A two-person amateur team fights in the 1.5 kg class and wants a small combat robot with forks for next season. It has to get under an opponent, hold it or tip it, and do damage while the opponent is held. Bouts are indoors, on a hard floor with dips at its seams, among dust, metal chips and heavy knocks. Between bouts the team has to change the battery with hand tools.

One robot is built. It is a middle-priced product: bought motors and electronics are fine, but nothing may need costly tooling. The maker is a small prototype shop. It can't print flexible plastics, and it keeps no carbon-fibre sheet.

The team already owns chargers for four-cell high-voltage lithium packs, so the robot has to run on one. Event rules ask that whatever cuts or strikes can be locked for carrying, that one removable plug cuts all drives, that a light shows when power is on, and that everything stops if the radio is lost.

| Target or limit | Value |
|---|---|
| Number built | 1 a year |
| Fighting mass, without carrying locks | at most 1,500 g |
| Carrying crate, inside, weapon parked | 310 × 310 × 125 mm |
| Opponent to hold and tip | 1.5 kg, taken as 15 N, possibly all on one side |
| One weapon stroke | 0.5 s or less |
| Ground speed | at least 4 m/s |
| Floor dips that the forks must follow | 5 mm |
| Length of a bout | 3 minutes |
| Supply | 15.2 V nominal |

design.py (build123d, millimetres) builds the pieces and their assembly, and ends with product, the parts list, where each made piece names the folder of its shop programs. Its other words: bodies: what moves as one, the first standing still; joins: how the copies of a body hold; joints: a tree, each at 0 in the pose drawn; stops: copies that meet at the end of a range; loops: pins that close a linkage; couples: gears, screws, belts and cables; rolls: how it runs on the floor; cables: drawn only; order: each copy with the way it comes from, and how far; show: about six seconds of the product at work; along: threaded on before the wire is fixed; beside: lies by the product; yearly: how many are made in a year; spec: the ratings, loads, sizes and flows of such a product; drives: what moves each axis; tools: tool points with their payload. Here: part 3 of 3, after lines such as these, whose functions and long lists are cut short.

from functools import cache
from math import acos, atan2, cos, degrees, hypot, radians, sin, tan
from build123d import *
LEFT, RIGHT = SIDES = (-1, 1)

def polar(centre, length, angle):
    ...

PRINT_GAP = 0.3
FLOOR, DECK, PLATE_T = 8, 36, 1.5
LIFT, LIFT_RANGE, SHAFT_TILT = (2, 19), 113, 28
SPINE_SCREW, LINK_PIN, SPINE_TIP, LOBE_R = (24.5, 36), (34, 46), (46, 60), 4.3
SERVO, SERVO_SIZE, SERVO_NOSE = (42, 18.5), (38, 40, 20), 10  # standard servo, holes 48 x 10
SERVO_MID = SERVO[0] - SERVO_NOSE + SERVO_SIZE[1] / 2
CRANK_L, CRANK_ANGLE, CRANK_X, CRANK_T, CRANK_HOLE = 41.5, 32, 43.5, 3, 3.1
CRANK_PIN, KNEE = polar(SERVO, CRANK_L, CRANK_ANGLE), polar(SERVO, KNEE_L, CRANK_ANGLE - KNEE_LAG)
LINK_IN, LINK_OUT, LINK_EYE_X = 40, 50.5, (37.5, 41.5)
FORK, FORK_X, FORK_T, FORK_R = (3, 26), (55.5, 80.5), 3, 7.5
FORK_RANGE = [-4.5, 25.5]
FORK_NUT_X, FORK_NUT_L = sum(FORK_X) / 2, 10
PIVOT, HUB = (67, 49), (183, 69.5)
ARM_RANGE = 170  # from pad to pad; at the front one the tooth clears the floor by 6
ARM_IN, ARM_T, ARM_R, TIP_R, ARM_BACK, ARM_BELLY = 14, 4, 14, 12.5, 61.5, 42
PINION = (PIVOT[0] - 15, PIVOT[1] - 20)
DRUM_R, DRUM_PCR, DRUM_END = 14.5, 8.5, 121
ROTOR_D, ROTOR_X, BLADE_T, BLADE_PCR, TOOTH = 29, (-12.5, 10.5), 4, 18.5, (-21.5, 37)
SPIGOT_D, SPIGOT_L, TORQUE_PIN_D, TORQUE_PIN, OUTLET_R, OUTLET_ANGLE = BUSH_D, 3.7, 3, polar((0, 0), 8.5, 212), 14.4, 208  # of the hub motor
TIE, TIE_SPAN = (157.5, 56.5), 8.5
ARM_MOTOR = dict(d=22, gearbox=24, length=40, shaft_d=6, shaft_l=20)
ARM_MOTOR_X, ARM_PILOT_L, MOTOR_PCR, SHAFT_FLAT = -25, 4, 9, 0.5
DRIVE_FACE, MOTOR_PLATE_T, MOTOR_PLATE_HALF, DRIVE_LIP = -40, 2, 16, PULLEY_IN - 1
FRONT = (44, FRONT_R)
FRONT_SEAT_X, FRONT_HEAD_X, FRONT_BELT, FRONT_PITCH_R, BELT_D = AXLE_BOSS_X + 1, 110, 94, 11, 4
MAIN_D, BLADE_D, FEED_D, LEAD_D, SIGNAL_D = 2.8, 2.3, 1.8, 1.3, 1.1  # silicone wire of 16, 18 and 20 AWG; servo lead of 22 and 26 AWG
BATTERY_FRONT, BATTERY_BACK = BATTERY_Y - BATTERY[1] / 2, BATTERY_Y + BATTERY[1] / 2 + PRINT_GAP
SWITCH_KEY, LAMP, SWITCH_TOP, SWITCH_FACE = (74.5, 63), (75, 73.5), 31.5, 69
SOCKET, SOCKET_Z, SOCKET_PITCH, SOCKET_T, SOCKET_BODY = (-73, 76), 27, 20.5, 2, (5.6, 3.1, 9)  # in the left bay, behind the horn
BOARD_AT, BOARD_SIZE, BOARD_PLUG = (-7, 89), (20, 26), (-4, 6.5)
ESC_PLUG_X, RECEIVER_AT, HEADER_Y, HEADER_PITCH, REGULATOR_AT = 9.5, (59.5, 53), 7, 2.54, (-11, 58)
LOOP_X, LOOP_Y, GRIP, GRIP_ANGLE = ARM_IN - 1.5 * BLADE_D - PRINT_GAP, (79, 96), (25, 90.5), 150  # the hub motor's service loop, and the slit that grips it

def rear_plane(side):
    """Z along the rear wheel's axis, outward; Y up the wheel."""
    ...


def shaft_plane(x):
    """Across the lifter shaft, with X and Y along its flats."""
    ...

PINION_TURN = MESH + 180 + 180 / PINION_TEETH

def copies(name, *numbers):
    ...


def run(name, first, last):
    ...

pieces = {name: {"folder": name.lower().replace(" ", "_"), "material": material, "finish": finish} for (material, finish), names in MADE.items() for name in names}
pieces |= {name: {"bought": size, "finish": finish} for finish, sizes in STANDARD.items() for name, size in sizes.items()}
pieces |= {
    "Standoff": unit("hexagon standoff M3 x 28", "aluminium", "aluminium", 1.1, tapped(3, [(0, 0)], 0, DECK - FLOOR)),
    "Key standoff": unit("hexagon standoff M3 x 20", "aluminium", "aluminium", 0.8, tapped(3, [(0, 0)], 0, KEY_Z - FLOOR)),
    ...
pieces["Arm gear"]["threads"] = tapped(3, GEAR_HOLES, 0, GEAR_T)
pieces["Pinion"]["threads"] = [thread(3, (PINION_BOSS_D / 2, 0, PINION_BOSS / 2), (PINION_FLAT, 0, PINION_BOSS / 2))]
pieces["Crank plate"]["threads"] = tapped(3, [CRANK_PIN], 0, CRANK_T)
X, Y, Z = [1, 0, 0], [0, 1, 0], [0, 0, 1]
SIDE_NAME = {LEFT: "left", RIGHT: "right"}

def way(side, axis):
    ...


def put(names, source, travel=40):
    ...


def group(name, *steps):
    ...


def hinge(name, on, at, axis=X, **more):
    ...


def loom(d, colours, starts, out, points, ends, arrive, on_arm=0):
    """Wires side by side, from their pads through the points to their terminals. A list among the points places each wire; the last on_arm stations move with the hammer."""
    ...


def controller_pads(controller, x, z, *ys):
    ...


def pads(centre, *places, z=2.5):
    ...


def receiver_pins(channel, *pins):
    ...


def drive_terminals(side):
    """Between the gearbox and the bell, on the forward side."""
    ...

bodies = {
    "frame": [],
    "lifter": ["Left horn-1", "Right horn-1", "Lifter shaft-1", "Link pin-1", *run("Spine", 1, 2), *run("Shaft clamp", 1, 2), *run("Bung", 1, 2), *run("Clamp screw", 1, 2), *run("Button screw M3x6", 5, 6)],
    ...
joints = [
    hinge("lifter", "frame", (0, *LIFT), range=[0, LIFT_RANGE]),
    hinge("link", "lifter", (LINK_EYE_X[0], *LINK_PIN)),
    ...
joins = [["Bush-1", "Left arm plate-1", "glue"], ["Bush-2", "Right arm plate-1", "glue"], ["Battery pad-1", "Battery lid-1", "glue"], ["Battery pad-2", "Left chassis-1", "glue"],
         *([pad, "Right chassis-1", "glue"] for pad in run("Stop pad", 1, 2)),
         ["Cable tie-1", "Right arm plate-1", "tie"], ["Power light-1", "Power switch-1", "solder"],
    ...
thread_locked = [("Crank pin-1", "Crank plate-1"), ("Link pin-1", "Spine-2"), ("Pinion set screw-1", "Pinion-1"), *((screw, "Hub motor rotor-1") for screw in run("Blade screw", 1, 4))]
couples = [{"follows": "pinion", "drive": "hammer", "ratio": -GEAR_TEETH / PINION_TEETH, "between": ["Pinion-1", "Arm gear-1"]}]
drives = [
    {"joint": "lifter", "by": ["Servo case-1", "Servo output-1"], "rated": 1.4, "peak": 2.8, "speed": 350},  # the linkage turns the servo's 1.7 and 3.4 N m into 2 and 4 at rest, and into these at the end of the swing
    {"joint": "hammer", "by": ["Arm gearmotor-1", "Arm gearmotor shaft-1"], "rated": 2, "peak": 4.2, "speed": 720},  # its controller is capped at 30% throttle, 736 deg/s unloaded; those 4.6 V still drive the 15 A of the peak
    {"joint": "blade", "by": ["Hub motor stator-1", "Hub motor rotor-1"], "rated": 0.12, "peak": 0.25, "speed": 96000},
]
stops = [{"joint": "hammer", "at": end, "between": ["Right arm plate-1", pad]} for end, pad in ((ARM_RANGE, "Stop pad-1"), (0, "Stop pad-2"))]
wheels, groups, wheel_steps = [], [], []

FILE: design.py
for n, s in enumerate(SIDES, 1):
    name, Name, out = SIDE_NAME[s], SIDE_NAME[s].title(), way(s, X)
    plane, pair = rear_plane(s), (2 * n - 1, 2 * n)
    axis, up = list(plane.z_dir), list(plane.y_dir)
    rear, front, mount = f"{name} rear wheel", f"{name} front wheel", f"{Name} fork mount-1"
    bodies[rear] = [f"{piece}-{n}" for piece in ("Rear tyre", "Rear dish", "Rear pulley", "Drive hub", "Hub set screw", "Drive gearmotor shaft")] + run("Wheel screw", 3 * n - 2, 3 * n)
    bodies[front] = [f"Front tyre-{n}", f"Front hub-{n}", *run("Bush", 2 * n + 1, 2 * n + 2)]
    joints += [hinge(rear, "frame", plane.from_local_coords((0, 0, DRIVE_FACE)), way(s, axis)), hinge(front, "frame", (s * FRONT_BELT, *FRONT))]
    joints += [hinge(f"fork {k}", "frame", (s * FORK_NUT_X, *FORK), way(-1, X), range=FORK_RANGE, holds_by="load", lifted=True) for k in pair]  # free; their weight keeps them on the floor
    stops += [{"joint": f"fork {k}", "at": end, "between": [f"Fork-{k}", mount]} for k in pair for end in FORK_RANGE]
    joins += [[f"Rear tyre-{n}", f"Rear dish-{n}", "glue"], [f"Front tyre-{n}", f"Front hub-{n}", "glue"], *([f"Bush-{k + 2}", f"Front hub-{n}", "glue"] for k in pair)]
    thread_locked += [(f"{end} fork screw-{n}", f"{Name} fork nut-1") for end in ("Inner", "Outer")]
    thread_locked += [(screw, f"Drive hub-{n}") for screw in [f"Hub set screw-{n}", *run("Wheel screw", 3 * n - 2, 3 * n)]]
    couples += [{"follows": front, "drive": rear, "between": [f"Front hub-{n}", f"Rear pulley-{n}"], "belt": f"{Name} belt-1"}]
    drives += [{"joint": rear, "by": [f"Drive gearmotor-{n}", f"Drive gearmotor shaft-{n}"], "rated": 0.8, "peak": 1.7, "speed": 5400}]
    wheels += [[rear, f"Rear tyre-{n}"], [front, f"Front tyre-{n}"]]
    groups += [
        group(f"{name} drive", {"put": [f"Drive gearmotor-{n}", f"Drive gearmotor shaft-{n}"]}, put(f"Motor plate-{n}", axis), put(run("Motor screw", 4 * n + 1, 4 * n + 4), axis)),
        group(f"{name} forks", mount, put(f"{Name} fork nut-1", Y), put(copies("Fork", *pair), way(-1, Y)), put(run("Fork washer", 4 * n - 3, 4 * n), Z, 20),
              put(f"Inner fork screw-{n}", way(-s, X)), put(f"Outer fork screw-{n}", out), put(copies("Standoff", *pair), Z)),
        group(f"{name} clamp", f"Shaft clamp-{n}", put(f"Clamp screw-{n}", shaft_plane(0).y_dir)),
        group(f"{name} horn", f"{Name} horn-1", put(f"Spine-{n}", (0, 1, -1)), put(f"Button screw M3x6-{n + 4}", out), put(f"@{name} clamp", out),
              *([put("Link pin-1", way(-1, X))] if s == RIGHT else [])),
        group(front, f"Front hub-{n}", put(f"Front tyre-{n}", way(-s, X)), put(f"Bush-{2 * n + 1}", way(-s, X)), put(f"Bush-{2 * n + 2}", out), put(f"Front axle-{n}", out)),
        group(rear, f"Rear dish-{n}", put(f"Rear tyre-{n}", way(-1, axis))),
    ]
    wheel_steps += [put(f"Drive hub-{n}", axis), put(f"Hub set screw-{n}", up), put(f"Rear pulley-{n}", axis), put(f"@{rear}", axis), put(run("Wheel screw", 3 * n - 2, 3 * n), axis),
                    put(f"@{front}", out), {"put": [f"{Name} belt-1"], "in_place": "wound"}]  # welded round the pulleys, 6% short, and stretched into their grooves

# The brass bushes and the arm's gear teeth are greased at assembly and before each event, with a PTFE grease that is safe on ABS.
# Every screw that goes into metal has releasable thread lock; those that spin or are pivots stand as glued
# Where such a screw passes through ABS, it takes the cyanoacrylate kind that is sold for plastics.
joins += [[*pair, "glue"] for pair in thread_locked]

# The loom is soldered on the bench: board, controllers and regulator lie on the base plate, and the switch and the link's socket hang on their leads until they are set in from above and screwed, the switch from the right.
# Motors, servo and battery are plugged in while the bays are open.
order = [
    *groups,
    group("servo", {"put": ["Servo case-1", "Servo output-1"]}, put("Servo crank-1", X), put("Crank plate-1", X), put(["Button screw M3x8-19", "Button screw M3x6-7"], X)),
    group("left half", "Left chassis-1", put("Insert-1", Z), {"put": ["Arm gearmotor-1", "Arm gearmotor shaft-1"], "path": [[-ARM_PILOT_L - PRINT_GAP, 0, 0], [0, 0, -40]]},
          put(run("Motor screw", 1, 4), X, 25), put("Pinion-1", X, 25), put("Pinion set screw-1", (0, cos(radians(PINION_TURN)), sin(radians(PINION_TURN))), 10),
          put("Pinion steady-1", X, 12), put("Lock nut M5-2", Z)),
    group("right half", "Right chassis-1", put("Insert-2", Z), put(run("Insert", 3, 6), way(-1, X)), put("@servo", way(-1, Z), 50), put(run("Servo screw", 1, 4), way(-1, X), 15),
          put("Lock nut M5-3", Z), put(run("Stop pad", 1, 2), Z)),
    group("base", "Base plate-1", put(["Power board-1", "Receiver-1", "Regulator-1", *run("Speed controller", 1, 4)], Z)),
    group("switch", "Power switch-1", put("Power light-1", Z)),
    group("hub motor", {"put": ["Hub motor stator-1", "Hub motor rotor-1"]}, put("Blade-1", X), put(run("Blade screw", 1, 4), X)),
    group("arm", "Left arm plate-1", put("Bush-1", way(-1, X)), put("Arm gear-1", X), put(run("Standoff", 13, 14), X), put(run("Sunk screw", 2, 6), way(-1, X)), put("Drum-1", X),
          put("@hub motor", X), put("Hub sleeve-1", way(-1, X)), put("Left hub cap-1", way(-1, X)), put("Bright hub screw-1", way(-1, X)), put("Right arm plate-1", X), put("Bush-2", X),
          put([*run("Drum screw", 1, 3), *run("Sunk screw", 7, 8)], X), put("Hub sleeve-2", X), put("Right hub cap-1", X), put("Hub screw-1", X), put("Skid-1", way(-1, Z)), put(run("Skid screw", 1, 3), X),
          {"put": ["Cable tie-1"], "in_place": "tied"}),
    group("lid", "Battery lid-1", put("Battery pad-1", way(-1, Z))),
    {"put": ["@left half"]}, put("@right half", X), put("Bush tube-1", X, 60), put("Key standoff-1", way(-1, Z)), put("Sunk screw-1", Z), put("Battery pad-2", Z),
    put("@base", way(-1, Z)), put("Button screw M3x8-15", way(-1, Z)), put([*run("Standoff", 5, 12), *run("Standoff", 15, 16)], Z), put(run("Button screw M3x8", 5, 14), way(-1, Z)),
    put("@switch", Z), put(run("Switch screw", 1, 2), X), put("Link socket-1", Z), put(run("Socket screw", 1, 2), Z), *(put(plug, Z) for plug in run("Servo plug", 1, 6)),
    *(put(f"@{SIDE_NAME[s]} drive", rear_plane(s).y_dir) for s in SIDES), put(run("Motor plug", 1, 3), Z),
    put("Battery-1", Z), put("Battery plug-1", Z), put("@lid", Z), put(run("Button screw M3x6", 1, 4), Z),
    put("@arm", (0, PIVOT[0] - PINION[0], PIVOT[1] - PINION[1]), 60), put("Lock nut M5-1", X, 12), put("Arm pivot-1", way(-1, X), 70), put("Motor plug-4", Z),
    put("Bung-1", way(-1, X), 16), put("Lifter shaft-1", way(-1, X), 95), put("Bung-2", X, 35), put("@left horn", way(-1, X), 20), put("@right horn", X, 20),
    {**put("Link-1", X, 20), "turn": {"at": [LINK_EYE_X[0], *LINK_PIN], "axis": X, "angle": 12}}, put("Crank pin-1", X),
    *({"put": [f"{SIDE_NAME[s].title()} top plate-1"], "path": [[0, 0, 6], [0, -2, 0], [s * 80, 0, 0]]} for s in SIDES),
    *({"put": [f"{SIDE_NAME[s].title()} drive bracket-1"], "path": [list(rear_plane(s).y_dir * 12), [0, 0, 8], [0, 60, 0]]} for s in SIDES),
    {"put": ["Bracket screw-1", "Bracket screw-5"], "path": [[0, 0, 20], [0, 3, 0], [0, 0, 55]]}, put([*run("Bracket screw", 2, 4), *run("Bracket screw", 6, 8)], Z),  # the inner front two pass behind the horns
    put("@left forks", way(-1, Y)), put("@right forks", way(-1, Y)), put(run("Button screw M3x8", 1, 4), way(-1, Z)), put(run("Button screw M3x8", 16, 18), Z),
    *wheel_steps, put("Safety link-1", Z), put(run("Lock pin", 1, 2), Z),
]

# Supply: 15.2 V from the battery (59 A at most) through its XT30 plug, the safety link (30 A fuse; pulling it stops everything) and the screw switch to the power board, in 16 AWG.
# From the board, 15.2 V: four 35 A speed controllers, each with three phase wires on an MR30 plug, and each set to limit what it draws and what its motor's windings carry:
#   hub motor, 18 AWG: draws 15 A, windings 30 A; it spins up in 0.45 s, and a stalled blade is cut off after 0.5 s
#   arm gearmotor, 20 AWG: draws 4.5 A, windings 15 A, at 30% throttle; each stroke is timed, and braked before it lands on its rubber pad
#   left and right drive gearmotor, 20 AWG: each draws 4 A, at which its tyres slip; windings 15 A
# and, on the board's 4 A fused outlet in 22 AWG, the regulator, which draws 2.2 A. All at once that is 29.7 A, within fuse, plugs and switch. The power light sits on the switch.
# From the regulator, 7.4 V 5 A: the receiver, and through it the servo (4 A), whose own potentiometer is the only sensor. A signal wire runs to each controller; its return is the black feed.
# Like all such packs the battery has no protection board: the fuse and the controllers' low-voltage cut-off guard it, and it is charged outside the robot. Cables
RISE, FALL, FORWARD, LEFTWARD = Z, way(-1, Z), way(-1, Y), way(-1, X)
RED, PAIR, PHASES, SIGNAL = ["red"], ["red", "black"], ["black"] * 3, ["white"]
SUPPLY_PADS, SIGNAL_PAD, PHASE_PINS = (-11.3, 2.5, 1.4, -1.4), (-11.3, 2.5, 5), (ESC_PLUG_X, 13, -3.4, 0, 3.4)  # on every controller, plus is the supply pad beside the signal's
ARM_TERMINALS = [(ARM_MOTOR_X - ARM_MOTOR["gearbox"] - 1.5, PINION[0] + 8.8, PINION[1] + k * FEED_D) for k in (-1, 0, 1)]
SERVO_TERMINALS = [(3.5, SERVO_MID + SERVO_SIZE[1] / 2, 11.5 + k * LEAD_D) for k in (-1, 0, 1)]
LINK_TERMINALS = [(SOCKET[0] + SOCKET_BODY[1], SOCKET[1] + k * 2.5, SOCKET_Z - SOCKET_BODY[2] + 2) for k in SIDES]
BATTERY_PINS = pads(BOARD_AT, *((BOARD_PLUG[0], BOARD_PLUG[1] + k * 2.5) for k in SIDES), z=15)

# The hub motor's wires are gripped in a slit beside the centre bay, and hang from it in a U of their own. A strike winds them into the drum's groove and lifts the U; the return pays them straight down again.
ABREAST = (BLADE_D, 0, -BLADE_D)
gripped = lambda along: [(*polar(GRIP, along, GRIP_ANGLE), DECK - 0.3 - 1.5 * BLADE_D - k) for k in ABREAST]
SERVICE_LOOP = [gripped(-4), gripped(4), (13.5, 95.5, 28.5), [(LOOP_X + k, LOOP_Y[1], 20) for k in ABREAST], *((LOOP_X, y, z) for y, z in ((91, 11), (84, 11), (LOOP_Y[0], 19), (LOOP_Y[0] + 1.5, 30)))]
ALONG_ARM = [*((LOOP_X, y, z) for y, z in ((86, 42.5), (100, 45), (DRUM_END, 46))), [(ARM_IN - BLADE_D / 2, TIE[0], TIE[1] + k) for k in ABREAST]]
HUB_TERMINALS = [(ARM_IN - BLADE_D / 2 - 0.2, *polar(polar(HUB, OUTLET_R - 0.8, OUTLET_ANGLE), k, OUTLET_ANGLE - 90)) for k in ABREAST]
cables = [
    # battery, safety link and switch; the return of the power light
    *loom(MAIN_D, RED, BATTERY_PINS[:1], RISE, [(-7, 93.5, 30.5), (6, 99, 33)], [(10, BATTERY_FRONT, 31.5)], Y),
    *loom(MAIN_D, ["black"], BATTERY_PINS[1:], RISE, [(-7, 97.5, 30.5), (2.5, 100, 32.5)], [(6, BATTERY_FRONT, 31.5)], Y),
    *loom(MAIN_D, RED, pads(BOARD_AT, (-4, -2)), RISE, [(-15, 87.5, 18), (-46.5, 87.5, 21), (-58.5, 81.5, 22)], LINK_TERMINALS[1:], LEFTWARD),
    *loom(MAIN_D, RED, LINK_TERMINALS[:1], X, [(-60, 76.5, 21.5), (-47.5, 84, 24), (-10, 81.5, 20), (9, 75, 26.5), (27, 87, 19), (41.5, 87, 26.5), (50.5, 83.5, 27.5)], [(SWITCH_FACE, 77.5, 26)], X),
    *loom(MAIN_D, RED, [(SWITCH_FACE, 73.5, 24.5)], LEFTWARD, [(50.5, 82.5, 21.5), (42.5, 84.5, 19.5), (30.5, 84, 17.5), (10.5, 73.5, 23.5)], pads(BOARD_AT, (4, -11)), FALL),
    *loom(SIGNAL_D, ["black"], [(SWITCH_FACE, 68, 23.5)], LEFTWARD, [(65, 72.5, 23), (70.5, 78.5, 19.5)], controller_pads("blade", -11.3, 2.5, -3.5), FALL),
    # feeds
    *loom(FEED_D, PAIR, pads(BOARD_AT, (-8, -3), (-8, -0.5)), RISE, [(-34, 88.5, 19), (-41, 88.5, 17)], controller_pads("left drive", *SUPPLY_PADS), FALL),
    *loom(FEED_D, PAIR, pads(BOARD_AT, (-8, -5.5), (-8, -8)), RISE, [(-18, 82.5, 16), (-44, 82, 21.5), (-38, 73, 28)], controller_pads("arm", *SUPPLY_PADS), FALL),
    *loom(FEED_D, PAIR, pads(BOARD_AT, (8, -9), (8, -11.5)), RISE, [(12, 75.5, 18.5), (24, 87, 14), (39, 88.5, 19.5)], controller_pads("right drive", *SUPPLY_PADS), FALL),
    *loom(BLADE_D, PAIR, pads(BOARD_AT, (6, -7), (6, -4)), RISE, [(11, 74.5, 21), (28.5, 84, 15), (57, 82, 18.5), (68.5, 76, 18.5)], controller_pads("blade", *SUPPLY_PADS), FALL),
    *loom(LEAD_D, PAIR, pads(BOARD_AT, (-7, -11.5), (-5, -11.5)), RISE, [(-13, 72, 18)], pads(REGULATOR_AT, (-3, 8.5), (-1.2, 8.5)), FALL),
    *loom(LEAD_D, PAIR, pads(REGULATOR_AT, (1.2, 8.5), (3, 8.5)), RISE, [(-4.5, 72.5, 16.5), (14, 74.5, 9.5), (21.5, 86.5, 9), (41, 81, 9.5), (56, 81.5, 14.5), (58.5, 76, 19), (55.5, 68.5, 28.5)],
          receiver_pins(1, 0, -1), FALL),
    # motors
    *loom(FEED_D, PHASES, controller_pads("left drive", *PHASE_PINS)[::-1], RISE, [(-60, 94.5, 29)], drive_terminals(LEFT)[::-1], Y),
    *loom(FEED_D, PHASES, controller_pads("right drive", *PHASE_PINS), RISE, [(60, 94.5, 29)], drive_terminals(RIGHT)[::-1], Y),
    *loom(FEED_D, PHASES, controller_pads("arm", *PHASE_PINS)[::-1], RISE, [(-66, 67.5, 27), (-62, 70.5, 14.5)], ARM_TERMINALS, FORWARD),
    *loom(BLADE_D, PHASES, controller_pads("blade", *PHASE_PINS), RISE, [(50.5, 78, 29), (46, 82.5, 31.5), *SERVICE_LOOP, *ALONG_ARM],
          HUB_TERMINALS, (0, *polar((0, 0), -1, OUTLET_ANGLE)), on_arm=len(ALONG_ARM) + 1),
    # signals
    *loom(SIGNAL_D, SIGNAL, receiver_pins(2, 1), RISE, [(52.5, 72, 28.5), (48, 91.5, 28.5), (43, 91.5, 21), (20.5, 78, 9), (9.5, 73, 17.5), (-13.5, 77, 21), (-22.5, 82.5, 13.5), (-37.5, 83.5, 16)],
          controller_pads("left drive", *SIGNAL_PAD), FALL),
    *loom(SIGNAL_D, SIGNAL, receiver_pins(3, 1), RISE, [(58, 69, 28), (56, 77, 26.5), (39.5, 82, 15.5), (23.5, 81, 13.5), (8, 73, 16.5), (-7.5, 75.5, 20), (-24.5, 82, 21), (-32.5, 76.5, 19.5)],
          controller_pads("arm", *SIGNAL_PAD), FALL),
    *loom(SIGNAL_D, SIGNAL, receiver_pins(5, 1), RISE, [(59, 74, 28), (53.5, 82, 24.5), (50.5, 86, 21.5)], controller_pads("right drive", *SIGNAL_PAD), FALL),
    *loom(SIGNAL_D, SIGNAL, receiver_pins(6, 1), RISE, [(66, 67, 27), (68, 71.5, 22), (72.5, 69.5, 14.5)], controller_pads("blade", *SIGNAL_PAD), FALL),
    *loom(LEAD_D, ["orange", "red", "brown"], receiver_pins(4, 1, 0, -1), RISE, [(59.5, 69.5, 32), (59.5, 79.5, 31.5), (57.5, 85.5, 19), (48, 84, 14), (29.5, 88.5, 11.5), (20, 79.5, 11.5)],
          SERVO_TERMINALS, FORWARD),
]

SPIN, HOOK = 360, [40, 81, 84]  # the hook is where an opponent lies on a horn
product = {
    "name": "Combat robot",
    "yearly": 1,
    "pieces": pieces,
    "bodies": bodies,
    "joins": joins,
    "joints": joints,
    "stops": stops,
    "loops": [{"between": ["link", "servo"], "at": [CRANK_X, *CRANK_PIN], "axis": X}],
    "couples": couples,
    "drives": drives,
    "rolls": {"along": way(-1, Y), "wheels": wheels},
    "tools": [{"on": "Right horn-1", "at": HOOK, "payload_kg": 1.5}, {"on": "Blade-1", "at": [0, HUB[0] + TOOTH[0], HUB[1] + TOOTH[1]], "payload_kg": 0}],
    "beside": run("Lock pin", 1, 2),
    "cables": cables,
    "order": order,
    "spec": {
        "grams": 1500,
        "volts": 15.2,
        "loads": [{"on": "Left horn-1", "newtons": 15, "way": FALL, "at": [-HOOK[0], *HOOK[1:]]}, {"on": "Right horn-1", "newtons": 15, "way": FALL, "at": HOOK},
                  {"joint": "hammer", "newton_metres": 4.2}],
    },
    "show": [
        {"move": {"roll": 150}, "seconds": 1.2},
        {"move": {"lifter": 60, "blade": 2 * SPIN}, "seconds": 1},
        {"move": {"hammer": ARM_RANGE, "blade": 5 * SPIN}, "seconds": 0.8},
        {"move": {"hammer": 0, "blade": 8 * SPIN}, "seconds": 0.8},
        {"move": {"lifter": LIFT_RANGE, "blade": 9 * SPIN}, "seconds": 0.5},
        {"move": {"lifter": 0}, "seconds": 0.8},
        {"move": {"roll": 0}, "seconds": 1.2},
    ],
}
